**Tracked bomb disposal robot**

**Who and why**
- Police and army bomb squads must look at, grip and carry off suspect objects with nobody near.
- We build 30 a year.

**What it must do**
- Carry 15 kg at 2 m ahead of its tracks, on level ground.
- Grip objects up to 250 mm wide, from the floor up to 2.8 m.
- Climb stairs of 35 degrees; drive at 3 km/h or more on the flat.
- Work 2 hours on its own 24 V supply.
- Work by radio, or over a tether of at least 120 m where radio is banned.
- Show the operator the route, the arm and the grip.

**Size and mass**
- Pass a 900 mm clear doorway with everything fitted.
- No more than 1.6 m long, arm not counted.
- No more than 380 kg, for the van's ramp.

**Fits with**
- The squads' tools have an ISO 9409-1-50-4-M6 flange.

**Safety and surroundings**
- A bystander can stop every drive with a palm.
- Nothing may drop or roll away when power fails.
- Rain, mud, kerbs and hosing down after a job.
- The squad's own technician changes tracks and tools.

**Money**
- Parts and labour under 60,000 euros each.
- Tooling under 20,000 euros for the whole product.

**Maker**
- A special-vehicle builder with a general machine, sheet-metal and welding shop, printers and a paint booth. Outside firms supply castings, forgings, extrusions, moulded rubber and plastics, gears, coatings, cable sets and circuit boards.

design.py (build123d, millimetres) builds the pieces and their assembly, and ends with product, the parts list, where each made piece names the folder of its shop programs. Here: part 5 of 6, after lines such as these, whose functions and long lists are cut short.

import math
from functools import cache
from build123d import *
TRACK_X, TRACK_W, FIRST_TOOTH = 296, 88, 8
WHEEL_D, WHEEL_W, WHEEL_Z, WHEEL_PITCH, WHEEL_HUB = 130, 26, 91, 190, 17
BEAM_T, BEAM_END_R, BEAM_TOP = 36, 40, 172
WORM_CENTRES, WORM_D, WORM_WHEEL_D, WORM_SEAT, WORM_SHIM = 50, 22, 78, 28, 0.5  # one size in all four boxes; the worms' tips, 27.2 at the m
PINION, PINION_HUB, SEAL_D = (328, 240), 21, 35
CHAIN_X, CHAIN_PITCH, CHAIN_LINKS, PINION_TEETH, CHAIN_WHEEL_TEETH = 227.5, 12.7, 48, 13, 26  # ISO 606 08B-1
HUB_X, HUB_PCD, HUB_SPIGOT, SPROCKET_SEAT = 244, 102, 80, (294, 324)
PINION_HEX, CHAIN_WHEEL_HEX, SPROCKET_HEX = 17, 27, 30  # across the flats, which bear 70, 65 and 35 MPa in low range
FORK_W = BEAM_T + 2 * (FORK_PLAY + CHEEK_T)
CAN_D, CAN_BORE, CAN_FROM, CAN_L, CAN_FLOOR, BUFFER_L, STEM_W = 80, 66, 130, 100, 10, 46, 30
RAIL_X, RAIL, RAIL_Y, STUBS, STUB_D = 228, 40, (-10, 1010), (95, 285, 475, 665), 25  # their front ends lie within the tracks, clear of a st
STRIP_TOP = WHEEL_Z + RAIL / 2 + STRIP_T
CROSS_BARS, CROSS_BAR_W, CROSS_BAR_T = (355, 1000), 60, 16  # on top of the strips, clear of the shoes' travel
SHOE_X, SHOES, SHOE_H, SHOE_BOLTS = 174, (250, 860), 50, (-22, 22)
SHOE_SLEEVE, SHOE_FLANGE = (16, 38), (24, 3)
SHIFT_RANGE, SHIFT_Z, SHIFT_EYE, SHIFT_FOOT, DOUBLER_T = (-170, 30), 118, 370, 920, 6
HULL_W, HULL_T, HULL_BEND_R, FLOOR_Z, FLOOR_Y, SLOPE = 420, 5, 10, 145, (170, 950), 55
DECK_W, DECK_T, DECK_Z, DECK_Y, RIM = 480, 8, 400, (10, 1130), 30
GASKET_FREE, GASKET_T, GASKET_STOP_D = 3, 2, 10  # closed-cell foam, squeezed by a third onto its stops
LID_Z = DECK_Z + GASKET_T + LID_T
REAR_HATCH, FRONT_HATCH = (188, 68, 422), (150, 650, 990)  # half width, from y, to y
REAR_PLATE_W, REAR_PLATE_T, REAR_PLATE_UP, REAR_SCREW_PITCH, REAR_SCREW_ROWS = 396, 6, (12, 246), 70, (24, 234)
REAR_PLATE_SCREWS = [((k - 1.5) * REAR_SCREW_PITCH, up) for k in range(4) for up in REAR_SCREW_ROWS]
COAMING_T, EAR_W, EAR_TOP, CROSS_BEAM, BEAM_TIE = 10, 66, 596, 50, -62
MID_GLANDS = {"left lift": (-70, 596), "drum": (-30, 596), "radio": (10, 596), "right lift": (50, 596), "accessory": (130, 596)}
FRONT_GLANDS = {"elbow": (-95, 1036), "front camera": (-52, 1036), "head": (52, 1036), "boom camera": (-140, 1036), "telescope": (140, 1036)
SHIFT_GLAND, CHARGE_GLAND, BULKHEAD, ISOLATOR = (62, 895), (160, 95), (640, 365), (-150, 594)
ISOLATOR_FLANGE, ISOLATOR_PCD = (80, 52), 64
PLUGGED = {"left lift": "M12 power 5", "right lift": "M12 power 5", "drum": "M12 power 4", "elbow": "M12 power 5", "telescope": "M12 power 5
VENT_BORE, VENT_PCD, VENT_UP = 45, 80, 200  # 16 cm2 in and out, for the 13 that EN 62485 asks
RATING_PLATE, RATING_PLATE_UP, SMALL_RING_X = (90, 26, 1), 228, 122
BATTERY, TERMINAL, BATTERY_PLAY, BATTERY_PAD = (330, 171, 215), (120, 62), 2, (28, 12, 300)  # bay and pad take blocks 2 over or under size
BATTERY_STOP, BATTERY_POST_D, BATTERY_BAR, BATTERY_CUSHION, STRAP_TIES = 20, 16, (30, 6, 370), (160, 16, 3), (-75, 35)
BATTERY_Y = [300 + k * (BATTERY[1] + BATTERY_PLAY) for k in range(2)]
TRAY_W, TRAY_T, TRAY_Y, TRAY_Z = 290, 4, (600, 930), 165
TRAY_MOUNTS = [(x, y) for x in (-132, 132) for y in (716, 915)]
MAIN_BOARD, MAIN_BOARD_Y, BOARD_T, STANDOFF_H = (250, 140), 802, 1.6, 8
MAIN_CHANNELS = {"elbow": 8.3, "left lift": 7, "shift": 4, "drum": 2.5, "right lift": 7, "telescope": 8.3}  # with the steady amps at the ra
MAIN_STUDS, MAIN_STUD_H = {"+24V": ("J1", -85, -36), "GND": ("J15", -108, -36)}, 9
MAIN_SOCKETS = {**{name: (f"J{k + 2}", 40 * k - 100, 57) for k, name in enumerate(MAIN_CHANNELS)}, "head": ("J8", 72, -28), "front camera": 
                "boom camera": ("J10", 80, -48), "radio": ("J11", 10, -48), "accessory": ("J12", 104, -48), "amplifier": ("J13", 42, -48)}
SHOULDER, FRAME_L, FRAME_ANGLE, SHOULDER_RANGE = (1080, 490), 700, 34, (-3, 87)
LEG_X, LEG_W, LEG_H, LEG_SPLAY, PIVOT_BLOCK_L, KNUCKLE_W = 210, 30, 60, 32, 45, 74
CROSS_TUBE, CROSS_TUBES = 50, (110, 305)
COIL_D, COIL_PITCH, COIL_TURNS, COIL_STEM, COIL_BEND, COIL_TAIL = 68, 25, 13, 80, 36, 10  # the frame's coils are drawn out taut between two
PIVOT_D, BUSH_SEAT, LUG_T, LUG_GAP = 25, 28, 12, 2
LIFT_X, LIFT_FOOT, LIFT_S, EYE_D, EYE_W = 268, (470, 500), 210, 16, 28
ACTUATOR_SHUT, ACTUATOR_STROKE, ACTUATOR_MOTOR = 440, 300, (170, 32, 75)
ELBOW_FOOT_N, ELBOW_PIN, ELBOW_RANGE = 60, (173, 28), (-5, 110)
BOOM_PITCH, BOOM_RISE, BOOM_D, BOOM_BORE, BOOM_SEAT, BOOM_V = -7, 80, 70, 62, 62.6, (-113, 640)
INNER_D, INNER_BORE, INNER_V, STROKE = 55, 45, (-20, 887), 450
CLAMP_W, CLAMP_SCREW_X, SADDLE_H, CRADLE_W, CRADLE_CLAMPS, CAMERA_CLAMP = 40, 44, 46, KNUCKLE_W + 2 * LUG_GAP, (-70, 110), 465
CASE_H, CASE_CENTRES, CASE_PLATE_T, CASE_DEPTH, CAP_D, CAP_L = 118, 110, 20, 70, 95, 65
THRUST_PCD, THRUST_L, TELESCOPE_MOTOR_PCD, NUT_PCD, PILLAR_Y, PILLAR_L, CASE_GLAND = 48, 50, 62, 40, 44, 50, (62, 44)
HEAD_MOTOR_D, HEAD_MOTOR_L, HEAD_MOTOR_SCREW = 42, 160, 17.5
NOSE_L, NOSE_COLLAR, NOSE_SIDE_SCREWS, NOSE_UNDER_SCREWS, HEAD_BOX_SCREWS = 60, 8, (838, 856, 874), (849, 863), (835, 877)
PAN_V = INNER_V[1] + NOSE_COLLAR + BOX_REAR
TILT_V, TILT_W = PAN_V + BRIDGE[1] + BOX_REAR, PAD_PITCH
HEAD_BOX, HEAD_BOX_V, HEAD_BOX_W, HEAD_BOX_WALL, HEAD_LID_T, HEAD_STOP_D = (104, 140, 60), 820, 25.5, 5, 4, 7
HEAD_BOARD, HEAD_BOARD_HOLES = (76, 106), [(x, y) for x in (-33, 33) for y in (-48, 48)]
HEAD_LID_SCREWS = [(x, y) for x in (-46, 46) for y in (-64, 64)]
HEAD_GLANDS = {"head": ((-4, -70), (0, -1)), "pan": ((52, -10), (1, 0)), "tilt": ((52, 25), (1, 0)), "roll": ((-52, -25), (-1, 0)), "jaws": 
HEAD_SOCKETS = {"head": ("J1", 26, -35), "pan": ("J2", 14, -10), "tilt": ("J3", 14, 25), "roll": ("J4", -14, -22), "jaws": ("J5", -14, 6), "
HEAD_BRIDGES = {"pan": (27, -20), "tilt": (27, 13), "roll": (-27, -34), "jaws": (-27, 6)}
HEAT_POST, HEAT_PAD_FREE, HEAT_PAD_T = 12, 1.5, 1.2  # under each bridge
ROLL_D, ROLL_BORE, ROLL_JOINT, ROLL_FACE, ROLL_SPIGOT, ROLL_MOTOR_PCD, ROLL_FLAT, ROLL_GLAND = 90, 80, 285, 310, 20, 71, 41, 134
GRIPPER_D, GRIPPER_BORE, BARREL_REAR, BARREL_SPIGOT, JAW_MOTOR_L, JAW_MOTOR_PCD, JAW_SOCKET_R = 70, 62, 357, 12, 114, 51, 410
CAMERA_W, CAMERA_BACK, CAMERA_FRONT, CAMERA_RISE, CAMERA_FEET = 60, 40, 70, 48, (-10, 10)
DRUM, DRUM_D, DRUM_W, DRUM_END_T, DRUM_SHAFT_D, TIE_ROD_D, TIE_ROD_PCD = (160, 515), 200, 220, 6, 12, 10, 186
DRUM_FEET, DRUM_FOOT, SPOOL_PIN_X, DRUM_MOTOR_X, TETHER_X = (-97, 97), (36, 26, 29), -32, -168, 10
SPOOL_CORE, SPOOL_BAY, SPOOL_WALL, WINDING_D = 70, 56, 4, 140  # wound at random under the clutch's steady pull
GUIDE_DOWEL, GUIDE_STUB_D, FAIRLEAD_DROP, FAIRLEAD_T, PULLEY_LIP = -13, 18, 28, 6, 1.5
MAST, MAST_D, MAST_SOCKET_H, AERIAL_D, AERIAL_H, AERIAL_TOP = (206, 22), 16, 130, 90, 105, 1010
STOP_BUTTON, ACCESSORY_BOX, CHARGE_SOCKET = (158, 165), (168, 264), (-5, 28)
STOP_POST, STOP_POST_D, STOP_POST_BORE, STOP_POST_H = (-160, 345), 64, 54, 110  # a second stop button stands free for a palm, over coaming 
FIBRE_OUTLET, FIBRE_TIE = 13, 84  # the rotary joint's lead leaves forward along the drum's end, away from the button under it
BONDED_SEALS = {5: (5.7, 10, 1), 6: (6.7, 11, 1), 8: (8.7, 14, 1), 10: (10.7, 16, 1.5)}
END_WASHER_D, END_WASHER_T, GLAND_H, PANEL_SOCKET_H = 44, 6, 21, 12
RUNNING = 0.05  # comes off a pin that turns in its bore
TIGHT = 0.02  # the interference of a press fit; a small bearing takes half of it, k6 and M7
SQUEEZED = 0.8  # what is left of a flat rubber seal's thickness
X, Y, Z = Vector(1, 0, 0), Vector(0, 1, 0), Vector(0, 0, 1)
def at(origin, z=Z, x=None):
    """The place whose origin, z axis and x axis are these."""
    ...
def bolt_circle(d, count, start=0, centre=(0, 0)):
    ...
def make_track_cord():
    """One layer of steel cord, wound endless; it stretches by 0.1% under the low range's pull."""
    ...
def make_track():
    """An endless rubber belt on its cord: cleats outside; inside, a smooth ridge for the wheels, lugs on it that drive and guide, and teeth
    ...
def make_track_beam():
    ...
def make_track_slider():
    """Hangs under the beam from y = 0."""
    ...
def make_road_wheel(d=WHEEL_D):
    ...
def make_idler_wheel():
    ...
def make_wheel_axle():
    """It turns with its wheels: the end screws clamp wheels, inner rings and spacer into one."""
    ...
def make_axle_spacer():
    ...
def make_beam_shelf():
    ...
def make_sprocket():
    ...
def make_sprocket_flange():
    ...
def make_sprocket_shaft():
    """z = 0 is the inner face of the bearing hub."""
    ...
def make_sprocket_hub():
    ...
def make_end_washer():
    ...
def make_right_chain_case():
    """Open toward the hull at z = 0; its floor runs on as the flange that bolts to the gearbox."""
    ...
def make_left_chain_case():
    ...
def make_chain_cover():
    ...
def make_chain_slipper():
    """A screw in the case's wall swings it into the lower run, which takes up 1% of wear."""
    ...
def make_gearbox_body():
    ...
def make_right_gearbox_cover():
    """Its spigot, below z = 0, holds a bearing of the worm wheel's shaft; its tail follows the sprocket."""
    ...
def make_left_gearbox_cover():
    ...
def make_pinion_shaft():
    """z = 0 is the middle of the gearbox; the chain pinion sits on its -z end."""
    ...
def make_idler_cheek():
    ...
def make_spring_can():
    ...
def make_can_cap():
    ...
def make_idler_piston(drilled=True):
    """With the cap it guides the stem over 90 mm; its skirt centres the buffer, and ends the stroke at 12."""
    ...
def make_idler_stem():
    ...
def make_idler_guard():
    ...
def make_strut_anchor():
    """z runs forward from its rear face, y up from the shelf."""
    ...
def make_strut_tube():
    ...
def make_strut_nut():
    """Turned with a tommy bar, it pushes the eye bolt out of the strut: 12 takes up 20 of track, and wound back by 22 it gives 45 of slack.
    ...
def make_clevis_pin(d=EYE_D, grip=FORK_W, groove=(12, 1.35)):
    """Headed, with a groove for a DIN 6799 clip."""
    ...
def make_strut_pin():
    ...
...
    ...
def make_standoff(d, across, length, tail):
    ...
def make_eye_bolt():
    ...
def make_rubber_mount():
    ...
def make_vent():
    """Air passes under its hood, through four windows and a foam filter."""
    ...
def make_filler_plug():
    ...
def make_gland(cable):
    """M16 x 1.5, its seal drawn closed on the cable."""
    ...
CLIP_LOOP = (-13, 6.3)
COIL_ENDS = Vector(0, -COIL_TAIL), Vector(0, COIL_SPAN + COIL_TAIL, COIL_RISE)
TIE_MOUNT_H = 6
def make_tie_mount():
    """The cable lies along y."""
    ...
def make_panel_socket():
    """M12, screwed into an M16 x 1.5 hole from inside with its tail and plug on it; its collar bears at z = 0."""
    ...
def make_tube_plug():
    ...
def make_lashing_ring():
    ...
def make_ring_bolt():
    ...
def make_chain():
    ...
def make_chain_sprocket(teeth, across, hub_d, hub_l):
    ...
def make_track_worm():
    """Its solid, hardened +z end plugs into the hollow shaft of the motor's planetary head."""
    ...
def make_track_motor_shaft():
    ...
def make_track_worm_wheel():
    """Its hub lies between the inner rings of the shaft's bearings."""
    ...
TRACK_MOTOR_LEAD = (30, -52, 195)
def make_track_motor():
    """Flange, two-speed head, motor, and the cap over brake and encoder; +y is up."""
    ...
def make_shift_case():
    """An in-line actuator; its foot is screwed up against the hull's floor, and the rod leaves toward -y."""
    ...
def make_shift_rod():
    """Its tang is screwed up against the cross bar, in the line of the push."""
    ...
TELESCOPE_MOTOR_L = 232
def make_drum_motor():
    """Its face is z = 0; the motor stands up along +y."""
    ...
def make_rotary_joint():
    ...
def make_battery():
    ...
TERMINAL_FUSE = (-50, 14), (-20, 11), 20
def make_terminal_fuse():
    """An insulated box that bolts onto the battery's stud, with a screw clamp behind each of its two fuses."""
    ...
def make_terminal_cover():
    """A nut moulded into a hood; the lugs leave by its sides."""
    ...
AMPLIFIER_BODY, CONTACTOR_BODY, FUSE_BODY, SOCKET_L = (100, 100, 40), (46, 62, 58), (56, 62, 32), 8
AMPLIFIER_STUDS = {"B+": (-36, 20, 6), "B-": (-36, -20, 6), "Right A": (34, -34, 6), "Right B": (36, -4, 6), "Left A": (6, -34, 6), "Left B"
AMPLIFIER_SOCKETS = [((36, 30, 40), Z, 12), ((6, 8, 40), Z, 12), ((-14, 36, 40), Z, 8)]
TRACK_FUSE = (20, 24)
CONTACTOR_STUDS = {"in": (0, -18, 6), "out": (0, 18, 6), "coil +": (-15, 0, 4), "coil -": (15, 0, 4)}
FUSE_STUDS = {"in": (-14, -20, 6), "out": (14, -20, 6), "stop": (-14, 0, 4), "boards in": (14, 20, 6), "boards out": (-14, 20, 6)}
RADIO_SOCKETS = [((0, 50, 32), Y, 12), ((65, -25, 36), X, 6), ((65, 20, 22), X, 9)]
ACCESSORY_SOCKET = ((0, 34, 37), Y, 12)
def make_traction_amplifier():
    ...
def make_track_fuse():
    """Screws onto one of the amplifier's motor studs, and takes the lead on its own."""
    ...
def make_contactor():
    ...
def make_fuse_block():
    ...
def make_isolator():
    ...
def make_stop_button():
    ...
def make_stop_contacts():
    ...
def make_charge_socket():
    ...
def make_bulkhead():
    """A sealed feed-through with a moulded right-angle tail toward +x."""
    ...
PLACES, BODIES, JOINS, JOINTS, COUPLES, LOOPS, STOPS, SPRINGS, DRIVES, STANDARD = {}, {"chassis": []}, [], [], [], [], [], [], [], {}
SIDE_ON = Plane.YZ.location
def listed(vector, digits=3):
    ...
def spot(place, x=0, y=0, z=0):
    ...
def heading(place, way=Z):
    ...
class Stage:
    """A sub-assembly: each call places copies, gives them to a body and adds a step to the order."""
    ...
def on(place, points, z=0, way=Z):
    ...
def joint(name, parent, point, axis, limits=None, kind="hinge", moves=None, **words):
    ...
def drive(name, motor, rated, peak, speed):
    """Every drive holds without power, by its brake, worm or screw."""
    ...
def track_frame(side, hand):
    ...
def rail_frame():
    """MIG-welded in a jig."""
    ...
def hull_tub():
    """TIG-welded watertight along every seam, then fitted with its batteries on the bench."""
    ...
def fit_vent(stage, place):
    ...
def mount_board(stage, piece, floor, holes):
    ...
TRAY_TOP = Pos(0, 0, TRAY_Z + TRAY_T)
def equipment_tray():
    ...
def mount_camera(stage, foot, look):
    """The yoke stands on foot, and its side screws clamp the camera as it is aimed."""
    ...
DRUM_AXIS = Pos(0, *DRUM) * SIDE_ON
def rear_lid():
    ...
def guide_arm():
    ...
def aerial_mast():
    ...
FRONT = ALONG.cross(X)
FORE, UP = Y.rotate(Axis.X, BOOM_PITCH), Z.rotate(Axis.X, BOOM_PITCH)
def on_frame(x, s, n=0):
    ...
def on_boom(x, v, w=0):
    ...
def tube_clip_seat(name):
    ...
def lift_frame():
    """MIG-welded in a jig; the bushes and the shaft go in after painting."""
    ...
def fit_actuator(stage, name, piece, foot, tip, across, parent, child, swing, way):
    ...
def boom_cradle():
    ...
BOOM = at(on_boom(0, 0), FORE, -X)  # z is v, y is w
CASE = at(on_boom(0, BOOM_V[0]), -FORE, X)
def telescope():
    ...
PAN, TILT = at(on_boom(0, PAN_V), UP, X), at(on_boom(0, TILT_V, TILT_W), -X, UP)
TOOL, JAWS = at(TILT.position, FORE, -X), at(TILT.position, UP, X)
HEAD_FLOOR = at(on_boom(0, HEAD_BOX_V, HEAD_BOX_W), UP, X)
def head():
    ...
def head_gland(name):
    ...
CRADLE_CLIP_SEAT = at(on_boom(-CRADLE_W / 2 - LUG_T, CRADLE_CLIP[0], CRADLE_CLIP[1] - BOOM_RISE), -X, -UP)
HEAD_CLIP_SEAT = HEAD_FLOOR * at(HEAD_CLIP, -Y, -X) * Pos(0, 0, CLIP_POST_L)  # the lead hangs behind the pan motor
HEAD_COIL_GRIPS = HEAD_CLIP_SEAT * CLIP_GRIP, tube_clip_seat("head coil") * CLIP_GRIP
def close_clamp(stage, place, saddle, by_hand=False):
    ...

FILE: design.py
def whole_robot():
    robot = Stage("robot", "chassis")
    robot.fit(rail_frame(), Z)
    for side, hand in ((1, "right"), (-1, "left")):
        robot.fit(track_frame(side, hand), X * side)
        robot.screw("Button", 10, 50, [at((side * (TRACK_X + BEAM_T / 2), y, WHEEL_Z), X * side) for y in STUBS])
    drive("shift", robot.unit({"path": [[0, 32, 0], [0, 0, 100]]}, ("Shift rod", Pos(0, SHIFT_EYE, SHIFT_Z)), ("Shift actuator", Pos(0, SHIFT_FOOT, SHIFT_Z), "hull")), 2500, 3000, 12)
    robot.screw("Button", 10, 30, [Pos(0, SHIFT_EYE, STRIP_TOP + CROSS_BAR_T)])

    robot.body = "hull"
    joint("shift", "chassis", (0, SHOES[0], SHIFT_Z), Y, SHIFT_RANGE, "slide", "hull")  # with 15 kg at full reach it stands on 10 degrees, and on 24 with the hull drawn back
    for side in (1, -1):
        robot.unit({"path": [[-side * 30, 0, 0], [0, 0, 100]]}, *[("Slide shoe", at((side * SHOE_X, y, FLOOR_Z), Z, X * side)) for y in SHOES])
    robot.fit(hull_tub(), Z, 400)
    robot.unit(-Z, *[("Shoe sleeve", place) for place in on(Pos(), SHOE_HOLES, FLOOR_Z, -Z)], travel=60)
    for side in (1, -1):  # the seals lie under the heads, so no thread leads into the hull
        for y, inboard in zip(SHOES, (0, 50)):  # the front ones come in beside the deck's edge
            way = {"path": [[0, 0, 70], [-side * inboard, 0, 0], [0, 0, 300]]} if inboard else Z
            seats = on(Pos(side * SHOE_X, y), [(0, dy) for dy in SHOE_BOLTS], FLOOR_Z + HULL_T)
            robot.unit(way, *[("Bonded seal M8", seat) for seat in seats], travel=300)
            robot.unit(way, *[("Cap screw M8x60", seat * Pos(0, 0, BONDED_SEALS[8][2])) for seat in seats], travel=320)
    robot.unit(-Z, *[("Lock nut M8", place) for place in on(Pos(), SHOE_HOLES, FLOOR_Z - SHOE_SLEEVE[1] - SHOE_FLANGE[1], -Z)], travel=30)
    for side in (1, -1):
        robot.put("Bulkhead", at((side * HULL_W / 2, *BULKHEAD), X * side, -Y), travel=160)
    robot.sealed_screws(10, 25, [Pos(0, SHIFT_FOOT, FLOOR_Z + HULL_T + DOUBLER_T)])
    fit_vent(robot, FRONT_VENT.location)
    robot.put("Gland 8", Pos(*SHIFT_GLAND, FLOOR_Z + HULL_T))
    robot.unit(Z, *[("Rubber mount", place) for place in on(Pos(), TRAY_MOUNTS, FLOOR_Z + HULL_T)])
    robot.fit(equipment_tray(), {"path": [[0, 0, 100], [0, 55, 0], [0, 0, 200]]})
    robot.screw("Button", 5, 10, on(TRAY_TOP, TRAY_MOUNTS))
    deck = Pos(0, 0, DECK_Z)
    robot.put("Isolator gasket", deck * Pos(*ISOLATOR))
    robot.put("Isolator", deck * Pos(*ISOLATOR, GASKET_T))
    robot.screw("Button", 5, 12, on(deck, bolt_circle(ISOLATOR_PCD, 2, 0, ISOLATOR), GASKET_T + 4))
    for name, point in {**MID_GLANDS, **FRONT_GLANDS}.items():
        if name in PLUGGED:
            robot.put("Panel socket", deck * Pos(*point, -DECK_T), {"path": [[0, 0, -20], [-point[0], sum(FRONT_HATCH[1:]) / 2 - point[1], 0], [0, 0, 100]]})
        else:
            robot.put("Gland 5" if name == "front camera" else "Gland 8", deck * Pos(*point))
    poles = [PLACES["Battery"][k] * Pos(side * TERMINAL[0], TERMINAL[1], BATTERY[2]) for k in range(2) for side in (1, -1)]
    robot.put("Terminal fuse", Pos(spot(poles[0], z=3)))
    robot.unit(Z, *[("Terminal cover", pole) for pole in poles[1:]])
    robot.gasket("Rear plate gasket", REAR_WALL.location, REAR_PLATE_SCREWS)
    plate = robot.put("Rear plate", REAR_WALL.location * Pos(0, 0, GASKET_T), travel=20)
    robot.put("Rating plate", REAR_WALL.location * Pos(0, RATING_PLATE_UP, GASKET_T + REAR_PLATE_T), travel=20, glue=plate)
    robot.sealed_screws(5, 16, on(REAR_WALL.location, REAR_PLATE_SCREWS, GASKET_T + REAR_PLATE_T))
    tow = at((0, DECK_Y[0], DECK_Z - DECK_T - RIM / 2), -Y, X)
    robot.put("Lashing ring", tow)
    robot.screw("Button", 6, 12, on(tow, [(-34, 0), (34, 0)], 3))
    robot.put("Ring bolt", tow * Pos(SMALL_RING_X, 0))
    robot.put("Charge socket", deck * Pos(*CHARGE_SOCKET))
    robot.screw("Cap", 3, 20, on(deck, bolt_circle(19, 2, 90, CHARGE_SOCKET), 13))
    robot.gasket("Front lid gasket", deck, hatch_screws(FRONT_HATCH))
    robot.gasket("Rear lid gasket", deck, hatch_screws(REAR_HATCH))
    robot.fit(rear_lid(), Z, 250)
    seats = on(Pos(), hatch_screws(REAR_HATCH), LID_Z)
    robot.sealed_screws(6, 16, seats[:-2])
    robot.sealed_screws(6, 16, seats[-2:], aside=-Y * 200)
    mount_camera(robot, deck * Pos(0, DECK_Y[1] - 20), Y)
    robot.put("Actuator shaft", Pos(0, *LIFT_FOOT) * SIDE_ON, travel=560)
    robot.screw("Set", 5, 20, [Pos(side * (DECK_W - COAMING_T) / 2, LIFT_FOOT[0], LIFT_FOOT[1] + (PIVOT_D - RUNNING) / 2 + 20) for side in (1, -1)])

    joint("shoulder", "hull", on_frame(0, 0), -X, SHOULDER_RANGE, moves="frame", after={"elbow": 60})  # the boom is raised first, to keep the gripper off the ground
    robot.fit(lift_frame(), Z)
    for side in (1, -1):
        reach = LEG_W / 2 + LUG_GAP + LUG_T
        robot.put("Shoulder pin", at(on_frame(side * (LEG_X + reach), 0), X * side))
        robot.end_washer(at(on_frame(side * (LEG_X - reach), 0), -X * side))
    for side, hand in ((1, "right"), (-1, "left")):
        foot, tip = Vector(side * LIFT_X, *LIFT_FOOT), on_frame(side * LIFT_X, LIFT_S)
        lift = fit_actuator(robot, f"{hand} lift", f"{hand.title()}-hand actuator", foot, tip, -X, "hull", "frame", (-2, 8), X * side)
        for eye, body in ((foot, "hull"), (tip, "frame")):
            robot.put("Washer M8", at(eye, X * side) * Pos(0, 0, EYE_W / 2), body=body)
            robot.screw("Button", 8, 16, [at(eye, X * side) * Pos(0, 0, EYE_W / 2 + 2)], body)
    # Each actuator is held to 5 kN, 6 kN at the peak, by its current, on a lever of 146 to 208.
    drive("shoulder", lift, 1450, 1750, 3.5)

    robot.body = "boom"
    joint("elbow", "frame", on_frame(0, FRAME_L), X, ELBOW_RANGE, moves="boom")
    robot.fit(boom_cradle(), UP)
    reach = CRADLE_W / 2 + LUG_T
    robot.put("Elbow pin", at(on_frame(reach, FRAME_L), X), travel=110)
    robot.end_washer(at(on_frame(-reach, FRAME_L), -X))
    foot, tip = on_frame(0, CROSS_TUBES[0], ELBOW_FOOT_N), on_boom(0, ELBOW_PIN[0], ELBOW_PIN[1] - BOOM_RISE)
    drive("elbow", fit_actuator(robot, "elbow", "Left-hand actuator", foot, tip, X, "frame", "boom", (-16, 6), FRONT), 720, 900, 4.3)  # 8 kN on a lever of 90 to 175
    robot.unit(FRONT, *[("Eye spacer", at(tip, X * side) * Pos(0, 0, EYE_W / 2)) for side in (1, -1)])
    robot.pin("Cradle pin", "E-clip 12", at(tip + X * reach, X), 2 * reach)
    robot.body = "frame"
    robot.pin("Clevis pin", "E-clip 12", at(foot + X * (FORK_W / 2), X, -FRONT), FORK_W)
    robot.body = "boom"
    robot.clip(CRADLE_CLIP_SEAT)
    robot.fit(telescope(), UP)
    for k, v in enumerate(CRADLE_CLAMPS):
        close_clamp(robot, BOOM * Pos(0, 0, v), f"Cradle saddle-{k + 1}")
    upturned = BOOM * Pos(0, 0, CAMERA_CLAMP) * Rot(0, 0, 180)
    close_clamp(robot, upturned, robot.put("Camera saddle", upturned, UP), by_hand=True)  # the camera is slid and turned on the boom to suit the job
    mount_camera(robot, at(on_boom(0, CAMERA_CLAMP, SADDLE_H), UP, X), FORE)

    robot.body = "inner boom"
    robot.fit(head(), FORE, 150)
    robot.screw("Sunk", 6, 16, [BOOM * at(mouth, face) for mouth, face in nose_screws(INNER_D)])
    robot.put("Head box", HEAD_FLOOR)
    robot.screw("Cap", 6, 60, [BOOM * at((0, -INNER_D / 2, v), -Y) for v in HEAD_BOX_SCREWS])  # from below, so the head comes off with its box shut
    for place in on(HEAD_FLOOR, HEAD_BRIDGES.values(), HEAD_BOX_WALL + STANDOFF_H - HEAT_PAD_T):
        robot.put("Thermal pad", place, travel=70, glue="Head box-1")
    mount_board(robot, "Head board", HEAD_FLOOR * Pos(0, 0, HEAD_BOX_WALL), HEAD_BOARD_HOLES)
    for name in HEAD_GLANDS:
        if name == "head":
            robot.put("Panel socket", head_gland(name) * Pos(0, 0, -HEAD_BOX_WALL), {"path": [listed(FORE * 15), listed(UP * 40)]})
        else:
            robot.put("Gland 6" if name in ("pan", "tilt", "roll") else "Gland 5", head_gland(name), travel=20)
    robot.put("Clip post", HEAD_CLIP_SEAT * Pos(0, 0, -CLIP_POST_L), travel=15)
    clips = robot.clip(HEAD_CLIP_SEAT), nearest(["P-clip"], HEAD_COIL_GRIPS[1].position)[0]
    lead = robot.unit({"in_place": "threaded"}, ("Coiled head lead", HEAD_COIL_GRIPS[0]), ("Head lead tail", HEAD_COIL_GRIPS[1] * at((0, 0, 0), Y), "frame"))
    JOINS.extend([part, clip, "clamp"] for part, clip in zip(lead, clips))
    SPRINGS.append({"copy": lead[0], "from": ["inner boom", listed(HEAD_COIL_GRIPS[0].position)], "to": ["frame", listed(HEAD_COIL_GRIPS[1].position)]})  # elbow and telescope draw its turns apart
    robot.gasket("Head box gasket", HEAD_FLOOR * Pos(0, 0, HEAD_BOX[2]), HEAD_LID_SCREWS, "Head box stop")
    lid = HEAD_FLOOR * Pos(0, 0, HEAD_BOX[2] + GASKET_T)
    robot.put("Head box lid", lid)
    robot.screw("Button", 4, 16, on(lid, HEAD_LID_SCREWS, HEAD_LID_T))

    robot.body = "hull"
    robot.put("Guide dowel", at(GUIDE_SEAT + GUIDE_WAY * GUIDE_DOWEL - GUIDE_ACROSS * 12, GUIDE_ACROSS), travel=20, press="Guide post-1")
    robot.fit(guide_arm(), GUIDE_ACROSS, 20)
    robot.screw("Cap", 8, 60, [at(GUIDE_SEAT + GUIDE_ACROSS * 50, GUIDE_ACROSS)])
    robot.fit(aerial_mast(), Z, 200)
    robot.screw("Set", 4, 5, [at((MAST[0], MAST[1] - MAST_D / 2 - 5, DECK_Z + MAST_SOCKET_H - 15), -Y)])
    for side, piece, bent in ((1, "Tether hook", Y.rotate(Axis.X, -HOOK_DROOP)), (-1, "Tether fender", Z)):
        ear, rod = at((side * DECK_W / 2, *EAR_HOLE), bent, X * side), Stage(piece.lower(), "hull")
        rod.put(piece, ear)
        rod.put("Thin nut M12", ear * at((0, 0, 0), X), -X * side)
        robot.fit(rod, X * side)
        robot.put("Lock nut M12", ear * at((-COAMING_T, 0, 0), -X), {"path": [[-side * 20, 0, 0], [0, 40 * side, 0], [0, 0, 200]]})
    robot.put("Front lid", Pos(0, 0, LID_Z), {"path": [[0, 0, 66], [0, -40, 0], [600, 0, 0]]})
    robot.sealed_screws(6, 16, on(Pos(), hatch_screws(FRONT_HATCH), LID_Z), aside=X * 600)
    return robot.steps


# ================================================================ Wiring
#
# Rails:    24 V, 100 A   two 12 V 100 Ah batteries > 125 A fuse on the plus stud > isolator > main fuse > contactor > traction amplifier > a 40 A fuse for each track motor
#           24 V, 50 A    contactor > boards' fuse > main board; there each has a fuse of its own: lifts, elbow and telescope 10 A, shift, drum and accessory box 5 A,
#                         radio 2 A, cameras 2 A, and 7.5 A for the head board, which runs two motors at a time
#           24 V, 3 A     fuse block > two stop buttons in series > contactor's coil, so either cuts every drive; the coil's diode keeps it out if the batteries are reversed
#           24 V, 15 A    charge socket > 20 A fuse on the plus stud, so it is charged with the isolator off
#           5 V, 1 A      a converter on each board, for its controller, the potentiometers and the encoders; the main board's sensors return through a 1 A fuse
# Drives:   track motors with their brakes, gear shifts and encoders: amplifier > "... bulkhead" > "... track motor"
#           lift, elbow and shift actuators with their potentiometers, telescope motor and encoder, drum motor: two relays and a MOSFET each on the main board > the harnesses of that name
#           pan, tilt and roll motors with their brakes and absolute encoders, jaw motor (through the slip ring): head board > "Pan", "Tilt", "Wrist", "Jaws", "Jaw motor"
# Signals:  RS-485 joins main board, radio, amplifier, accessory box and head board; the three cameras reach the radio through the main board's switch and 75 ohm driver
#           the amplifier's tilt sensor reports the slope on the RS-485 bus, and the main board stops any move toward tipping
#           the gripper camera's video runs on a balanced, screened pair of its own to a differential receiver; each SSI encoder has two RS-422 pairs

CUT_LENGTHS = {
    "Battery link": [185], "Battery minus": [104, 260, 108], "Battery plus": [165], "Isolator lead": [230], "Fuse lead": [115], "Amplifier lead": [52],
    "Board fuse lead": [108], "Board supply": [83], "Board return": [265], "Stop circuit": [125, 95, 390, 245, 55, 53, 215, 48, 48], "Coil return": [43],
    "Charge": [230, 325, 90, 105, 175], "Right bulkhead": [290, 330, 170], "Right track motor": [400], "Left bulkhead": [370, 365, 340], "Left track motor": [400], "Shift": [195, 140],
    "Right lift tail": [355], "Right lift": [155], "Left lift tail": [355], "Left lift": [155], "Drum tail": [355], "Drum": [180, 390], "Radio": [300, 245],
    "Accessory": [290, 295], "Amplifier bus": [185], "Aerial": [450, 70, 100], "Fibre": [200, 75], "Front camera": [395, 69], "Elbow tail": [280], "Elbow": [400],
    "Telescope tail": [285], "Telescope": [190], "Telescope plug": [345, 45], "Telescope drive": [130, 120, 215, 140], "Boom camera tail": [455], "Boom camera": [310],
    "Boom camera plug": [335, 240, 170], "Head tail": [355], "Head": [400, 230], "Head plug": [335], "Head box tail": [53], "Pan": [41, 25, 160],
    "Tilt": [41, 25, 285], "Wrist": [41, 41, 41, 25, 365, 25, 330, 25, 290, 265, 300, 40, 150, 180, 445], "Jaws": [90], "Jaw motor": [39],
}
LAST_OPEN = "@tether fender"  # the front hatch is still open after this step


def end(copy, by, point, out, **words):
    return {"on": copy, "by": by, "at": listed(point, 1), "out": listed(Vector(out).normalized()), **words}


def end_on(copy, by, point, out, **words):
    """The same, in the piece's own coordinates."""
    piece, count = copy.rsplit("-", 1)
    place = PLACES[piece][int(count) - 1]
    return end(copy, by, spot(place, *point), heading(place, out), **words)


def lug(copy, studs, name, height, out, stacked=0):
    x, y, d = studs[name]
    return end_on(copy, f"ring M{d}", (x, y, height + 2 * stacked), out, row=[0, 0, 1])


def plug(name, board="Main board-1"):
    """Where a cable passes a gland, the housing goes onto its crimped contacts afterwards."""
    return {"board": board, "ref": (MAIN_SOCKETS if board == "Main board-1" else HEAD_SOCKETS)[name][0], "keyed": "numbered sleeves", "fitted_in_place": name not in (*PLUGGED, "amplifier")}


def nearest(pieces, near):
    places = [(f"{piece}-{k + 1}", place) for piece in pieces for k, place in enumerate(PLACES[piece])]
    return min(places, key=lambda entry: (entry[1].position - Vector(near)).length)

def hold(word, pieces, near, grip, along):
    name, place = nearest(pieces, near)
    return {word: name, "at": listed(spot(place, *grip), 2), "along": listed(heading(place, along))}


def gland(near):
    return hold("by", ("Gland 5", "Gland 6", "Gland 8"), near, (0, 0, 15), Z)


def p_clip(near):
    return hold("by", ["P-clip"], near, (CLIP_LOOP[0], 0, CLIP_LOOP[1]), Y)


def tie_mount(near, d):
    return hold("tie", ["Tie mount"], near, (0, 0, TIE_MOUNT_H + d / 2 + 0.2), Y)


def tape(copy, point, along):
    return {"by": "tape", "on": copy, "at": listed(point, 1), "along": listed(along)}


def tie(copy, point, along):
    return {"tie": copy, "at": listed(point, 1), "along": listed(along)}


def tail(copy, far):
    """Where the straight cable leaves a coil."""
    return end_on(copy, "lead", COIL_ENDS[far], Y if far else -Y)


def harness(name, stops, *runs, after=LAST_OPEN, **words):
    """A run lists ends, holds and points, and may close with a dict of its own words; its free lengths come from the cut list."""
    lengths, laid = iter(CUT_LENGTHS.get(name, ())), []
    for run in runs:
        *steps, own = run if isinstance(run[-1], dict) else [*run, {}]
        via = [item for step in steps[:-1] for item in ([step, next(lengths, 0)] if isinstance(step, str) else [listed(step, 1)])]
        laid.append({"via": [*via, steps[-1]], **own})
    is_end = lambda stop: "board" in stop or "out" in stop or stop.get("by") == "strip"
    return {"name": name, "after": after, "ends": {key: stop for key, stop in stops.items() if is_end(stop)},
            "holds": {key: stop for key, stop in stops.items() if not is_end(stop)}, "runs": laid, **words}


def cable(kind, d, amps, start="a", finish="b", cores=()):
    """Cores are (net, colour) by pin; the first and the black one carry the amps."""
    numbered = [[core[0], str(pin), str(pin), core[1], amps if pin == 1 or "black" in core[1] else 0.1] for pin, core in enumerate(cores, 1) if core]
    return {"kind": kind, "d": d, "from": start, "to": finish, **({"cores": numbered} if cores else {"amps": amps})}


def coloured(*nets):
    return list(zip(nets, ("red", "black", "brown", "blue", "white", "green", "orange", "grey")))


def power_harnesses():
    top, fuse_h, contactor_h, amplifier_h = BATTERY[2] + 3, FUSE_BODY[2], CONTACTOR_BODY[2], AMPLIFIER_BODY[2]
    pole = lambda copy, side, out: end_on(copy, "ring M6", (side * TERMINAL[0], TERMINAL[1], top), out, row=[0, 0, 1])
    switch = lambda side, out: end_on("Isolator-1", "ring M6", (side * 12, 0, -24), out, row=[0, 0, -1])
    fuse = lambda name, out: lug("Fuse block-1", FUSE_STUDS, name, fuse_h, out)
    contact = lambda name, out, stacked=0: lug("Contactor-1", CONTACTOR_STUDS, name, contactor_h, out, stacked)
    amplifier = lambda name, out, stacked=0: lug("Traction amplifier-1", AMPLIFIER_STUDS, name, amplifier_h, out, stacked)
    fused = lambda point, out: end_on("Terminal fuse-1", "ferrule", point, out)
    board = lambda net: {"board": "Main board-1", "ref": MAIN_STUDS[net][0], "by": "ring M5", "out": [0, -1, 0], "row": [0, 0, 1],
                         "at": listed(spot(PLACES["Main board"][0], *MAIN_STUDS[net][1:], BOARD_T + MAIN_STUD_H), 1)}
    links = [
        ("Battery link", "MID", pole("Battery-1", -1, X), [(55, 416, 375), (55, 358, 375)], pole("Battery-2", 1, -X), {}),
        ("Battery minus", "GND", pole("Battery-2", -1, X), ["top", (-12, BATTERY_Y[1], 385), (15, 550, 380), "face"], amplifier("B-", -Y),
         {"top": tie_mount((0, BATTERY_Y[1], DECK_Z), 8.6), "face": tie_mount((0, TRAY_Y[0], 280), 8.6)}),
        ("Battery plus", "BAT", fused((-36, TERMINAL_FUSE[1][1], 12), Y), [(-158, BATTERY_Y[1], 385)], switch(-1, -Y), {}),
        ("Isolator lead", "ISOLATED", switch(1, Y), [(-150, 640, 320), (-180, 632, 240)], fuse("in", -X), {}),
        ("Fuse lead", "FUSED", fuse("out", -Y), [(-80, 590, 205), (-48, 594, 222)], contact("in", -Y), {}),
        ("Amplifier lead", "DRIVE", contact("out", X), [], amplifier("B+", -X), {}),
    ]
    heavy = [harness(name, {"a": a, "b": b, **holds}, ["a", *way, "b", {"cover": "sleeve"} if "Battery" in name else {}], after="Terminal fuse-1",
                     wires=[[net, "a.1", "b.1", f"16 mm2 silicone {'black' if net == 'GND' else 'red'}", 80]]) for name, net, a, way, b, holds in links]
    button = lambda side: end_on("Stop contacts-1", "screw", (-15, side * 8, -18), -X)
    raised = lambda side: end_on("Stop contacts-2", "screw", (0, side * 8, -42), -Z)
    on_strap = lambda k, d: tie_mount((STRAP_TIES[k], BATTERY_Y[0], DECK_Z), d)
    return heavy + [
        harness("Board fuse lead", {"a": contact("out", Y, 1), "b": fuse("boards in", Y)}, ["a", (-50, 712, 222), (-80, 710, 204), "b"], wires=[["DRIVE", "a.1", "b.1", "16 mm2 silicone red", 48]]),
        harness("Board supply", {"a": fuse("boards out", Y), "b": board("+24V")}, ["a", "b"], wires=[["+24V", "a.1", "b.1", "10 mm2 silicone red", 48]]),
        harness("Board return", {"a": amplifier("B-", (-1, -0.4, 0), 1), "b": board("GND")}, ["a", (-5, 645, 255), (-70, 680, 262), (-112, 715, 225), "b"], wires=[["GND", "a.1", "b.1", "10 mm2 silicone black", 48]]),
        harness("Stop circuit", {"fuse": fuse("stop", -X), "coil": contact("coil +", -X), "s1": button(-1), "s2": button(1), "y": {"at": [-105, 610, 285], "along": [0, 0, 1]},
                                 "strap": on_strap(0, 5.3), "fork": {"at": [90, 170, 384], "along": [1, 0, 0]},
                                 "s3": raised(-1), "s4": raised(1), "post": {"at": [*STOP_POST, LID_Z + 15], "along": [0, 0, 1]}},
                ["fuse", (-150, 635, 235), "y"], ["coil", "y"], ["y", (-90, 565, 372), (-78, 470, 384), "strap", (0, 185, 380), "fork", {"cover": "sleeve"}], ["fork", "s1"], ["fork", "s2"],
                ["strap", (-105, 245, 385), (-150, 290, 390), "post", {"cover": "sleeve"}], ["post", "s3"], ["post", "s4"], after="Rear lid gasket-1",
                wires=[["STOP", "fuse.1", "s1.1", "0.75 mm2 red", 0.4], ["LOOP", "s2.1", "s3.1", "0.75 mm2 orange", 0.4], ["COIL", "s4.1", "coil.1", "0.75 mm2 yellow", 0.4]]),
        harness("Coil return", {"a": contact("coil -", X), "b": amplifier("B-", (-1, 1, 0), 2)}, ["a", "b"], wires=[["GND", "a.1", "b.1", "0.75 mm2 black", 0.4]]),
        harness("Charge", {"a": end_on("Charge socket-1", "lead", (24, 0, 8), X, after="Charge socket-1"), "g": gland((*CHARGE_GLAND, LID_Z)) | {"after": "@rear lid"}, "strap": on_strap(1, 8),
                           "b": {"by": "strip", "at": [-30, 345, 386], "along": [-1, 0, 0], "body": "hull"}, "plus": fused((TERMINAL_FUSE[0][1], -6, 12), X),
                           "minus": end_on("Battery-2", "ring M6", (-TERMINAL[0], TERMINAL[1], top + 2), -X, row=[0, 0, 1])},
                ["a", (65, 33, 425), (105, 50, 462), (145, 80, 475), "g"], ["g", (150, 130, 345), (80, 205, 380), "strap", "b"], ["b", (-62, 385, 392), "plus"], ["b", (-120, 338, 375), (-158, 346, 374), "minus"],
                after="Terminal fuse-1", cables=[cable("2x2.5 silicone cable", 8, 15, cores=coloured("CHARGE", "GND"))], wires=[["CHARGE", "b.1", "plus.1", "2.5 mm2 silicone red", 15], ["GND", "b.2", "minus.1", "2.5 mm2 silicone black", 15]]),
    ]


def track_harnesses():
    """A motor takes 36 A at its rated 700 W; its 10 mm2 cores lie behind a fuse of 40 A, which passes the amplifier's 90 A for a few seconds only."""
    amps, laid = 36, []
    for k, (side, hand) in enumerate(((1, "Right"), (-1, "Left"))):
        bulkhead, (x, y, z) = f"Bulkhead-{k + 1}", TRACK_MOTOR_LEAD
        out, rises = (X, [(178, 618, 275), (186, 655, 260)]) if side > 0 else (-Y, [(70, 578, 285), (50, 574, 265)])
        inward = [[(110, 625, 325)], [(105, 648, 325)]] if side > 0 else [[], []]
        stops = {"a": end_on(f"Track fuse-{k + 1}", "ring M6", (0, 0, TRACK_FUSE[1]), out, row=[0, 0, 1]), "b": lug("Traction amplifier-1", AMPLIFIER_STUDS, f"{hand} B", AMPLIFIER_BODY[2], out),
                 "port": socket_on("Traction amplifier-1", AMPLIFIER_SOCKETS[k], "M12 8") | {"fitted_in_place": True, "keyed": "numbered sleeves"}, "wall": end_on(bulkhead, "lead", (0, 0, -12), -Z)}
        laid += [harness(f"{hand} bulkhead", stops, ["a", rises[0], *inward[0], "wall"], ["b", rises[1], *inward[1], "wall"], ["port", "wall"],
                         wires=[[f"{hand.upper()}_{pole.upper()}", f"{pole}.1", f"wall.{pole.upper()}", f"10 mm2 silicone {colour}", amps] for pole, colour in (("a", "red"), ("b", "black"))],
                         cables=[cable("6x0.25 screened cable", 5.5, 1, "port", "wall")]),
                 harness(f"{hand} track motor", {"a": end_on(bulkhead, "mould", (32, 0, 16), X), "b": end_on(f"Track motor-{k + 1}", "lead", (side * (x - 2), y, z - 15), (side * 0.8, 0, -1))},
                         ["a", (side * 228, 535, 360), (side * 230, 478, 300), (side * 234, 520, 243), "b", {"cover": "sleeve"}],
                         wires=[[f"{hand.upper()}_{pole}", f"a.{pole}", f"b.{pole}", f"10 mm2 flex {colour}", amps] for pole, colour in (("A", "red"), ("B", "black"))],
                         cables=[cable("6x0.25 screened robot cable", 5.5, 1)])]
    return laid


def socket_on(copy, socket, by):
    point, way, _ = socket
    return end_on(copy, by, Vector(point) + way * SOCKET_L, way)


def socket_ends(near, name):
    """The tail of the nearest panel socket, and the plug in its face."""
    socket, _ = nearest(["Panel socket"], near)
    return end_on(socket, "lead", (0, 0, -5), -Z), end_on(socket, PLUGGED[name], (0, 0, PANEL_SOCKET_H), Z, keyed="numbered sleeves")


def from_main_board(name, far, outside, lead, **holds):
    """From its plug, up through its socket or gland in the deck, and on outside."""
    (x, y), (_, plug_x, plug_y) = {**MID_GLANDS, **FRONT_GLANDS}[name], MAIN_SOCKETS[name]
    inside = (plug_x + x) / 2, (MAIN_BOARD_Y + plug_y + y) / 2, 290 - math.copysign(22, plug_y * (y - MAIN_BOARD_Y))
    if name not in PLUGGED:
        return [harness(name.capitalize(), {"a": plug(name), "g": gland((x, y, DECK_Z)), "b": far, **holds}, ["a", inside, "g"], *outside, cables=[lead])]
    within, without = socket_ends((x, y, DECK_Z), name)
    return [harness(f"{name.capitalize()} tail", {"a": plug(name), "b": within}, ["a", inside, "b"], cables=[lead]),
            harness(name.capitalize(), {"g": without, "b": far, **holds}, *outside, cables=[closed_up(lead, "g")])]


def closed_up(lead, start):
    """The same cable on pins without a gap."""
    return lead | {"from": start, "cores": [[net, str(pin), str(pin), *rest] for pin, (net, _, _, *rest) in enumerate(lead["cores"], 1)]}


def motor_cable(name, kind="5x0.34 robot cable", power=" 1 mm2"):
    k = list(MAIN_CHANNELS).index(name)
    cores = [(f"M{k}B", "red" + power), None, (f"M{k}A", "black" + power), ("+5V", "brown"), (f"POS{k}", "white"), ("RETURN", "blue")]
    return cable(kind, 8, MAIN_CHANNELS[name], cores=cores[:3] if name == "drum" else cores)


def deck_harnesses():
    yellow, (reach, rise, along) = {"cover": "yellow shrink"}, ACTUATOR_MOTOR
    on_mast = lambda z: tie("Mast-1", (MAST[0] - MAST_D / 2 - 2.8, MAST[1], z), Z)
    return [
        harness("Shift", {"a": plug("shift"), "g": gland((*SHIFT_GLAND, FLOOR_Z)), "b": end_on("Shift actuator-1", "lead", (21, -75, -9), X)},
                ["a", (20, 876, 255), "g", (60, 880, 104), "b"], cables=[motor_cable("shift")]),
        *from_main_board("right lift", end_on("Right-hand actuator-1", "lead", (reach, rise, along), X), [["g", (45, 575, 510), "b"]], motor_cable("right lift")),
        *from_main_board("left lift", end_on("Left-hand actuator-1", "lead", (-reach, rise, along), -X), [["g", (-52, 580, 510), "b"]], motor_cable("left lift")),
        *from_main_board("drum", end_on("Drum motor-1", "lead", (14, 116, -28), X), [["g", (-28, 555, 510), "beam"], ["beam", (-70, 390, 560), (-80, 290, 620), (-160, 240, 635), "b", yellow]],
                        motor_cable("drum", "2x1 robot cable"), beam=tie_mount((BEAM_TIE, *LIFT_FOOT), 8.6)),
        *from_main_board("radio", socket_on("Radio-1", RADIO_SOCKETS[0], "M12 6"), [["g", (12, 560, 535), "b"]],
                        cable("6x0.34 screened twisted-pair cable", 8, 0.5, cores=coloured("RADIO_24V", "GND", "BUS_A", "BUS_B", "VIDEO", "GND"))),
        *from_main_board("accessory", socket_on("Accessory box-1", ACCESSORY_SOCKET, "M12 power 4"), [["g", (135, 555, 472), (155, 460, 450), "b"]],
                        cable("4x0.75 twisted-pair cable", 8, 4, cores=coloured("ACCESSORY_24V", "GND", "BUS_A", "BUS_B"))),
        harness("Amplifier bus", {"a": plug("amplifier"), "b": socket_on("Traction amplifier-1", AMPLIFIER_SOCKETS[2], "M8 3")}, ["a", (45, 722, 290), "b"],
                cables=[cable("3x0.25 twisted-pair cable", 4, 0.1, cores=[("GND", "blue"), ("BUS_A", "white"), ("BUS_B", "green")])]),
        harness("Aerial", {"a": socket_on("Radio-1", RADIO_SOCKETS[1], "SMA"), "low": on_mast(740), "high": on_mast(810), "b": end_on("Aerial-1", "lead", (0, 26, -24), -Z)},
                ["a", (170, 290, 575), (175, 150, 630), (168, 50, 668), "low", "high", "b"], cables=[cable("coax", 5, 0.1)]),
        harness("Fibre", {"a": socket_on("Radio-1", RADIO_SOCKETS[2], "LC"), "drum": tie_mount(spot(DRUM_AXIS, FIBRE_TIE, 0, DRUM_W / 2), 3), "b": end_on("Rotary joint-1", "lead", (11, 0, FIBRE_OUTLET), X)},
                ["a", (182, 345, 522), (140, 290, 516), "drum", "b"], cables=[cable("fibre", 3, 0)]),
    ]


def arm_harnesses():
    reach, rise, along = ACTUATOR_MOTOR
    camera = lambda k: end_on(f"Camera-{k}", "M12 4", (0, 0, -CAMERA_BACK - 10), -Z)
    video = lambda kind, d, net: cable(kind, d, 0.3, cores=coloured("CAMERA_24V", "GND", net))
    head_cable = lambda plus: cable("6x0.34 screened twisted-pair robot cable", 8, 4.8,
                                    cores=[(plus, "red 1 mm2"), ("GND", "black 1 mm2"), ("VIDEO_HEAD", "brown"), ("BUS_A", "blue"), ("BUS_B", "white"), ("VIDEO_RETURN", "green")])
    boom_video = video("3x0.25 camera robot cable", 8, "VIDEO_BOOM")
    telescope_cable = motor_cable("telescope", "5x1 robot cable", "")
    cores = closed_up(telescope_cable, "a")["cores"]
    inline = lambda out, other: end("Telescope motor-1", "M12 power 5", on_boom(CASE_CENTRES + 49.5, 65), out, mates=other, fitted_in_place=True)
    head_inlet = socket_ends(head_gland("head").position, "head")
    coil_foot = end_on("Head lead tail-1", "lead", (0, 0, COIL_TAIL), Z)
    return [
        *from_main_board("front camera", camera(1) | {"exit": [-1, 0, 0]}, [["g", (-42, 1038, 452), "b"]], video("3x0.25 camera cable", 5, "VIDEO_FRONT")),
        *from_main_board("elbow", end_on("Left-hand actuator-2", "lead", (7 - reach, rise, along - 33), -Z), [["g", on_frame(-110, 0, 10), on_frame(-150, 55, 85), "b"]], motor_cable("elbow")),
        *from_main_board("telescope", tail("Coiled lead-1", 0), [["g", on_frame(150, 5, 5), "b"]], telescope_cable),
        harness("Telescope plug", {"a": tail("Coiled lead-1", 1), "can": tape("Telescope motor-1", on_boom(CASE_CENTRES + 44.4, -25), FORE), "b": inline(-FORE, "Telescope drive.a")},
                ["a", on_frame(160, 720, -45), on_boom(165, -95, -45), "can", "b"], cables=[closed_up(telescope_cable, "a")]),
        harness("Telescope drive", {"a": inline(FORE, "Telescope plug.b"), "motor": end_on("Telescope motor-1", "lead", (-20, 0, -TELESCOPE_MOTOR_L), -Z), "g": gland(spot(CASE, *CASE_GLAND)),
                                    "can": tape("Telescope motor-1", on_boom(CASE_CENTRES, 100, 43), FORE), "encoder": end("Encoder-1", "screw", spot(CASE, 16, 10, 79), heading(CASE, (16, 10, 0)))},
                ["a", on_boom(128, 160), "motor"], ["a", on_boom(138, 145, 26), "can"], ["can", "g", {"cover": "yellow shrink"}], ["g", spot(CASE, 52, 36, 68), "encoder"], after="@telescope encoder",
                cables=[{"kind": "2x1 cable", "d": 6, "from": "a", "to": "motor", "cores": cores[:2]},
                        {"kind": "3x0.34 cable", "d": 5, "from": "a", "to": "encoder", "cores": [[net, pin, str(int(pin) - 2), *rest] for net, pin, _, *rest in cores[2:]]}]),
        *from_main_board("boom camera", tail("Coiled camera lead-1", 0), [["g", on_frame(-150, 20, -10), "b"]], boom_video),
        harness("Boom camera plug", {"a": tail("Coiled camera lead-1", 1), "cradle": p_clip(CRADLE_CLIP_SEAT.position), "boom": tape("Outer boom-1", on_boom(-28, 235, 28), FORE), "b": camera(2)},
                ["a", on_frame(-150, 720, -35), on_boom(-85, -65, -60), "cradle", on_boom(-62, 110, -25), "boom", "b"], cables=[boom_video]),
        *from_main_board("head", coil_foot, [["g", on_frame(75, 10, -10), "foot", on_frame(125, CROSS_TUBES[0] + 85, -30), on_frame(88, CROSS_TUBES[0] + 85, 30), "b"]], head_cable("HEAD_24V"), foot=p_clip(tube_clip_seat("head").position)),
        harness("Head plug", {"a": tail("Coiled head lead-1", 0), "b": head_inlet[1]}, ["a", on_boom(38, 720, 125), on_boom(15, 650, 115), "b"], after="Coiled head lead-1", cables=[head_cable("HEAD_24V")]),
        harness("Head box tail", {"a": head_inlet[0], "b": plug("head", "Head board-1")}, ["a", "b"], after="Coiled head lead-1",
                wires=[[net, f"a.{pin}", f"b.{pin}", f"{0.75 if amps > 1 else 0.25} mm2 {colour.split()[0]}", amps] for net, pin, _, colour, amps in head_cable("+24V")["cores"]]),
    ]


def head_harnesses():
    board = lambda name: plug(name, "Head board-1")
    box = lambda name: gland(head_gland(name).position)
    signals = ("+5V", "GND", "{}_CLOCK_P", "{}_CLOCK_N", "{}_DATA_N", "{}_DATA_P", "GND", "+24V", "{}_BRAKE")  # the second ground is the screen's drain wire
    colours = ("brown", "blue", "white", "green", "pink", "yellow", "violet", "orange", "grey")
    motor = lambda axis, *ends: cable("11x0.14 screened twisted-pair robot cable", 6, 2.5, *ends,
                                      cores=[(f"{axis}_1", "red 0.34 mm2"), (f"{axis}_2", "black 0.34 mm2"), *zip([net.format(axis) for net in signals], colours)])
    cap = lambda k: end_on(f"Head motor-{k}", "lead", (HEAD_MOTOR_D / 2, 0, HEAD_MOTOR_L - 10), X)
    open_box = box("gripper camera")["by"]
    # Each jacket ends just inside the box's wall, and its cores go on to their plug.
    strip = lambda name: {"by": "strip", "at": listed(spot(head_gland(name), z=-10), 2), "along": listed(heading(head_gland(name), -Z)), "body": "inner boom"}
    bared = lambda *leads: {"cables": list(leads), "wires": [[net, f"{lead['from'][0]}.{pin}", f"{lead['from']}.{pin}", f"{0.34 if amps > 1 else 0.14} mm2 {colour.split()[0]}", amps]
                                                             for lead in leads for net, pin, _, colour, amps in lead["cores"]]}
    return [
        harness("Pan", {"a": board("pan"), "as": strip("pan"), "g": box("pan"), "b": cap(1)}, ["a", "as"], ["as", "g", on_boom(118, 778, 36), "b"], after=open_box, **bared(motor("PAN", "as"))),
        harness("Tilt", {"a": board("tilt"), "as": strip("tilt"), "g": box("tilt"), "b": cap(2)}, ["a", "as"], ["as", "g", on_boom(108, 865, 125), on_boom(40, 900, 175), "b"], after=open_box,
                **bared(motor("TILT", "as"))),
        harness("Wrist", {"r": board("roll"), "j": board("jaws"), "c": board("gripper camera"), "rg": box("roll"), "jg": box("jaws"), "cg": box("gripper camera"),
                          "rs": strip("roll"), "js": strip("jaws"), "cs": strip("gripper camera"),
                          "yoke": tie("Head motor-2", on_boom(0, PAN_V + 70, TILT_W + WORM_CENTRES + 27), FORE), "cheek": tie_mount(TILT.position, 10),
                          "barrel": tape("Roll barrel-1", spot(TOOL, 34, 34, 190), FORE), "g": gland(spot(TOOL, ROLL_D / 2, 0, ROLL_GLAND)),
                          "roll": end("Roll motor-1", "lead", spot(TOOL, 20, 0, ROLL_GLAND), -X), "ring": end_on("Slip ring-1", "M8 3", (28, 0, 16), X, fitted_in_place=True),
                          "camera": end_on("Camera-3", "M12 4", (0, 0, -CAMERA_BACK - 10), -Z, fitted_in_place=True)},
                *[[key, f"{key}s"] for key in "rjc"], *[[f"{key}s", f"{key}g", on_boom(-120 + 8 * k, 820 + 24 * k, 125), on_boom(-45, 920 + 8 * k, 150 - 8 * k), "yoke"] for k, key in enumerate("rjc")],
                ["yoke", spot(TOOL, 60, 85, -40), spot(TOOL, 85, 20, -15), "cheek"], ["cheek", spot(TOOL, 56, -25, 165), spot(TOOL, 95, -20, 205), spot(TOOL, 128, -8, 165), "g", "roll"], ["cheek", "barrel", spot(TOOL, 85, 10, 285), "ring"],
                ["yoke", spot(TOOL, -15, 150, 0), spot(TOOL, -15, 165, 100), "camera"], after=open_box,
                **bared(motor("ROLL", "rs", "roll"), cable("2x0.34 robot cable", 5, 2.5, "js", "ring", coloured("JAWS_1", "JAWS_2")),
                        cable("4x0.14 screened twisted-pair robot cable", 5, 0.3, "cs", "camera", coloured("CAMERA_24V", "GND", "VIDEO_HEAD", "VIDEO_COLD")))),
        harness("Jaws", {"a": end_on("Slip ring rotor-1", "lead", (0, -18, 30), -Y), "b": end_on("Jaw socket-1", "M8 3", (0, 0, 7), Z, exit=listed(-FORE))},
                ["a", "b"], after="@jaws", cables=[cable("2x0.34 cable", 4, 2.5, cores=coloured("JAWS_1", "JAWS_2"))]),
        harness("Jaw motor", {"a": end_on("Jaw socket-1", "lead", (0, 0, -4), -Z), "b": end_on("Jaw motor-1", "solder", (0, -21, 6 - JAW_MOTOR_L), -Y)},  # soldered through the barrel's open rear end
                ["a", "b"], after="Jaw socket-1", wires=[["JAWS_1", "a.1", "b.1", "AWG22 silicone red", 2.5], ["JAWS_2", "a.2", "b.2", "AWG22 silicone black", 2.5]]),
    ]


def harnesses():
    return power_harnesses() + track_harnesses() + deck_harnesses() + arm_harnesses() + head_harnesses()


def copies(piece, shape):
    return [place * shape for place in PLACES[piece]]


if __name__ == "__main__":
    order = whole_robot()
    assembly = Compound(children=[
        *copies("Rail", make_rail()),  # Rail
        *copies("Rail stub", make_rail_stub()),  # Rail stub
        *copies("Cross bar", make_cross_bar()),  # Cross bar
        *copies("Skid plate", make_skid_plate()),  # Skid plate
        *copies("Skid side", make_skid_side()),  # Skid side
        *copies("Rail strip", make_rail_strip()),  # Rail strip
        *copies("Tube plug", make_tube_plug()),  # Tube plug
        *copies("Track beam", make_track_beam()),  # Track beam
        *copies("Track slider", make_track_slider()),  # Track slider
        *copies("Axle spacer", make_axle_spacer()),  # Axle spacer
        *copies("Wheel axle", make_wheel_axle()),  # Wheel axle
        *copies("Road wheel", make_road_wheel()),  # Road wheel
        *copies("Wheel cap", make_ring(10.5, 30, 2.5)),  # Wheel cap
        *copies("Gearbox body", make_gearbox_body()),  # Gearbox body
        *copies("Right gearbox cover", make_right_gearbox_cover()),  # Right gearbox cover
        *copies("Left gearbox cover", make_left_gearbox_cover()),  # Left gearbox cover
        *copies("Pinion shaft", make_pinion_shaft()),  # Pinion shaft
        *copies("Track worm wheel", make_track_worm_wheel()),  # Track worm wheel
        *copies("Gearbox end cap", make_ring(0, SEAL_D + 2 * TIGHT, 7)),  # Gearbox end cap
        *copies("Filler plug", make_filler_plug()),  # Filler plug
        *copies("Pinion seal", make_ring(20, SEAL_D + 2 * TIGHT, 7)),  # Pinion seal
        *copies("Track worm", make_track_worm()),  # Track worm
        *copies("Worm shim", make_ring(22, 27.8, WORM_SHIM)),  # Worm shim
        *copies("Beam shelf", make_beam_shelf()),  # Beam shelf
        *copies("Strut anchor", make_strut_anchor()),  # Strut anchor
        *copies("Track motor", make_track_motor()),  # Track motor
        *copies("Track motor shaft", make_track_motor_shaft()),  # Track motor shaft
        *copies("Right chain case", make_right_chain_case()),  # Right chain case
        *copies("Sprocket hub", make_sprocket_hub()),  # Sprocket hub
        *copies("Hub seal", make_ring(42, 72 + 2 * TIGHT, 8)),  # Hub seal
        *copies("Sprocket shaft", make_sprocket_shaft()),  # Sprocket shaft
        *copies("Chain wheel", make_chain_sprocket(CHAIN_WHEEL_TEETH, CHAIN_WHEEL_HEX, 46, HUB_X - CHAIN_X)),  # Chain wheel
        *copies("End washer", make_end_washer()),  # End washer
        *copies("Chain pinion", make_chain_sprocket(PINION_TEETH, PINION_HEX, 32, PINION_HUB)),  # Chain pinion
        *copies("Washer M6", make_ring(6.6, 22, 2)),  # Washer M6
        *copies("Chain", make_chain()),  # Chain
        *copies("Dowel 6x32", make_ring(0, 6, 32)),  # Dowel 6x32
        *copies("Chain slipper", make_chain_slipper()),  # Chain slipper
        *copies("Thin nut M8", make_nut(8, 13, 4)),  # Thin nut M8
        *copies("Chain cover", make_chain_cover()),  # Chain cover
        *copies("Sprocket", make_sprocket()),  # Sprocket
        *copies("Eye bolt", make_eye_bolt()),  # Eye bolt
        *copies("Lock nut M16", make_nut(16, 24, 8)),  # Lock nut M16
        *copies("Strut nut", make_strut_nut()),  # Strut nut
        *copies("Strut tube", make_strut_tube()),  # Strut tube
        *copies("Strut pin", make_strut_pin()),  # Strut pin
        *copies("Spring can", make_spring_can()),  # Spring can
        *copies("Idler cheek", make_idler_cheek()),  # Idler cheek
        *copies("Idler buffer", make_ring(17, 50, BUFFER_L + 0.6, -0.3)),  # Idler buffer
        *copies("Idler stem", make_idler_stem()),  # Idler stem
        *copies("Can cap", make_can_cap()),  # Can cap
        *copies("Idler piston", make_idler_piston()),  # Idler piston
        *copies("Idler guard", make_idler_guard()),  # Idler guard
        *copies("Idler wheel", make_idler_wheel()),  # Idler wheel
        *copies("Clevis pin", make_clevis_pin()),  # Clevis pin
        *copies("E-clip 12", make_clip(12, 23, 1.3, 10.4)),  # E-clip 12
        *copies("Track", make_track()),  # Track
        *copies("Track cord", make_track_cord()),  # Track cord
        *copies("Sprocket flange", make_sprocket_flange()),  # Sprocket flange
        *copies("Left chain case", make_left_chain_case()),  # Left chain case
        *copies("Shift rod", make_shift_rod()),  # Shift rod
        *copies("Shift actuator", make_shift_case()),  # Shift actuator
        *copies("Hull belly", make_hull_belly()),  # Hull belly
        *copies("Floor doubler", make_floor_doubler()),  # Floor doubler
        *copies("Battery stop", make_battery_stop()),  # Battery stop
        *copies("Hull side", make_hull_side()),  # Hull side
        *copies("Rear rim", make_rear_rim()),  # Rear rim
        *copies("Deck", make_deck()),  # Deck
        *copies("Coaming", make_coaming()),  # Coaming
        *copies("Cross beam", make_cross_beam()),  # Cross beam
        *copies("Shoulder lug", make_shoulder_lug()),  # Shoulder lug
        *copies("Guide post", make_guide_post()),  # Guide post
        *copies("Mast socket", make_mast_socket()),  # Mast socket
        *copies("Tie mount", make_tie_mount()),  # Tie mount
        *copies("Slide shoe", make_slide_shoe()),  # Slide shoe
        *copies("Shoe sleeve", make_shoe_sleeve()),  # Shoe sleeve
        *copies("Bonded seal M8", make_ring(*BONDED_SEALS[8])),  # Bonded seal M8
        *copies("Lock nut M8", make_nut(8, 13, 6.8, 2.4)),  # Lock nut M8
        *copies("Battery bar", make_battery_bar()),  # Battery bar
        *copies("Battery post", make_battery_post()),  # Battery post
        *copies("Battery pad", make_battery_pad()),  # Battery pad
        *copies("Battery cushion", make_battery_cushion()),  # Battery cushion
        *copies("Battery", make_battery()),  # Battery
        *copies("Terminal fuse", make_terminal_fuse()),  # Terminal fuse
        *copies("Terminal cover", make_terminal_cover()),  # Terminal cover
        *copies("Bulkhead", make_bulkhead()),  # Bulkhead
        *copies("Bonded seal M10", make_ring(*BONDED_SEALS[10])),  # Bonded seal M10
        *copies("Gland 8", make_gland(8)),  # Gland 8
        *copies("Rubber mount", make_rubber_mount()),  # Rubber mount
        *copies("Equipment tray", make_equipment_tray()),  # Equipment tray
        *copies("Traction amplifier", make_traction_amplifier()),  # Traction amplifier
        *copies("Track fuse", make_track_fuse()),  # Track fuse
        *copies("Contactor", make_contactor()),  # Contactor
        *copies("Fuse block", make_fuse_block()),  # Fuse block
        *copies("Standoff", make_standoff(3, 5.5, STANDOFF_H, 5)),  # Standoff
        *copies("Main board", make_main_board()),  # Main board
        *copies("Isolator gasket", make_isolator_gasket()),  # Isolator gasket
        *copies("Isolator", make_isolator()),  # Isolator
        *copies("Gland 5", make_gland(5)),  # Gland 5
        *copies("Gland 6", make_gland(6)),  # Gland 6
        *copies("Panel socket", make_panel_socket()),  # Panel socket
        *copies("Rear plate gasket", make_rear_plate_gasket()),  # Rear plate gasket
        *copies("Gasket stop", make_gasket_stop()),  # Gasket stop
        *copies("Rear plate", make_rear_plate()),  # Rear plate
        *copies("Rating plate", make_rating_plate()),  # Rating plate
        *copies("Bonded seal M5", make_ring(*BONDED_SEALS[5])),  # Bonded seal M5
        *copies("Lashing ring", make_lashing_ring()),  # Lashing ring
        *copies("Ring bolt", make_ring_bolt()),  # Ring bolt
        *copies("Charge socket", make_charge_socket()),  # Charge socket
        *copies("Front lid gasket", make_front_lid_gasket()),  # Front lid gasket
        *copies("Rear lid gasket", make_rear_lid_gasket()),  # Rear lid gasket
        *copies("Rear lid", make_rear_lid()),  # Rear lid
        *copies("Stop post", make_stop_post()),  # Stop post
        *copies("Button seal", make_ring(22, 30, SQUEEZED)),  # Button seal
        *copies("Stop button", make_stop_button()),  # Stop button
        *copies("Stop contacts", make_stop_contacts()),  # Stop contacts
        *copies("Vent", make_vent()),  # Vent
        *copies("Vent filter", make_ring(0, VENT_BORE + 0.6, 10, 2)),  # Vent filter
        *copies("Drum foot", make_drum_foot()),  # Drum foot
        *copies("Drum end", make_drum_end()),  # Drum end
        *copies("Drum shaft", make_drum_shaft()),  # Drum shaft
        *copies("Spool", make_spool()),  # Spool
        *copies("Spring pin", make_ring(2.4, 4, 28)),  # Spring pin
        *copies("Tether", make_ring(SPOOL_CORE, WINDING_D, SPOOL_BAY, TETHER_X - SPOOL_BAY / 2)),  # Tether
        *copies("Tie rod", make_tie_rod()),  # Tie rod
        *copies("Drum shell", make_drum_shell()),  # Drum shell
        *copies("Tether eye", make_tether_eye()),  # Tether eye
        *copies("Rotary joint", make_rotary_joint()),  # Rotary joint
        *copies("Rotary joint rotor", make_ring(0, 6.4, 24.8)),  # Rotary joint rotor

        *copies("Drum handle", make_drum_handle()),  # Drum handle
        *copies("Drum motor bracket", make_drum_motor_bracket()),  # Drum motor bracket
        *copies("Drum motor", make_drum_motor()),  # Drum motor
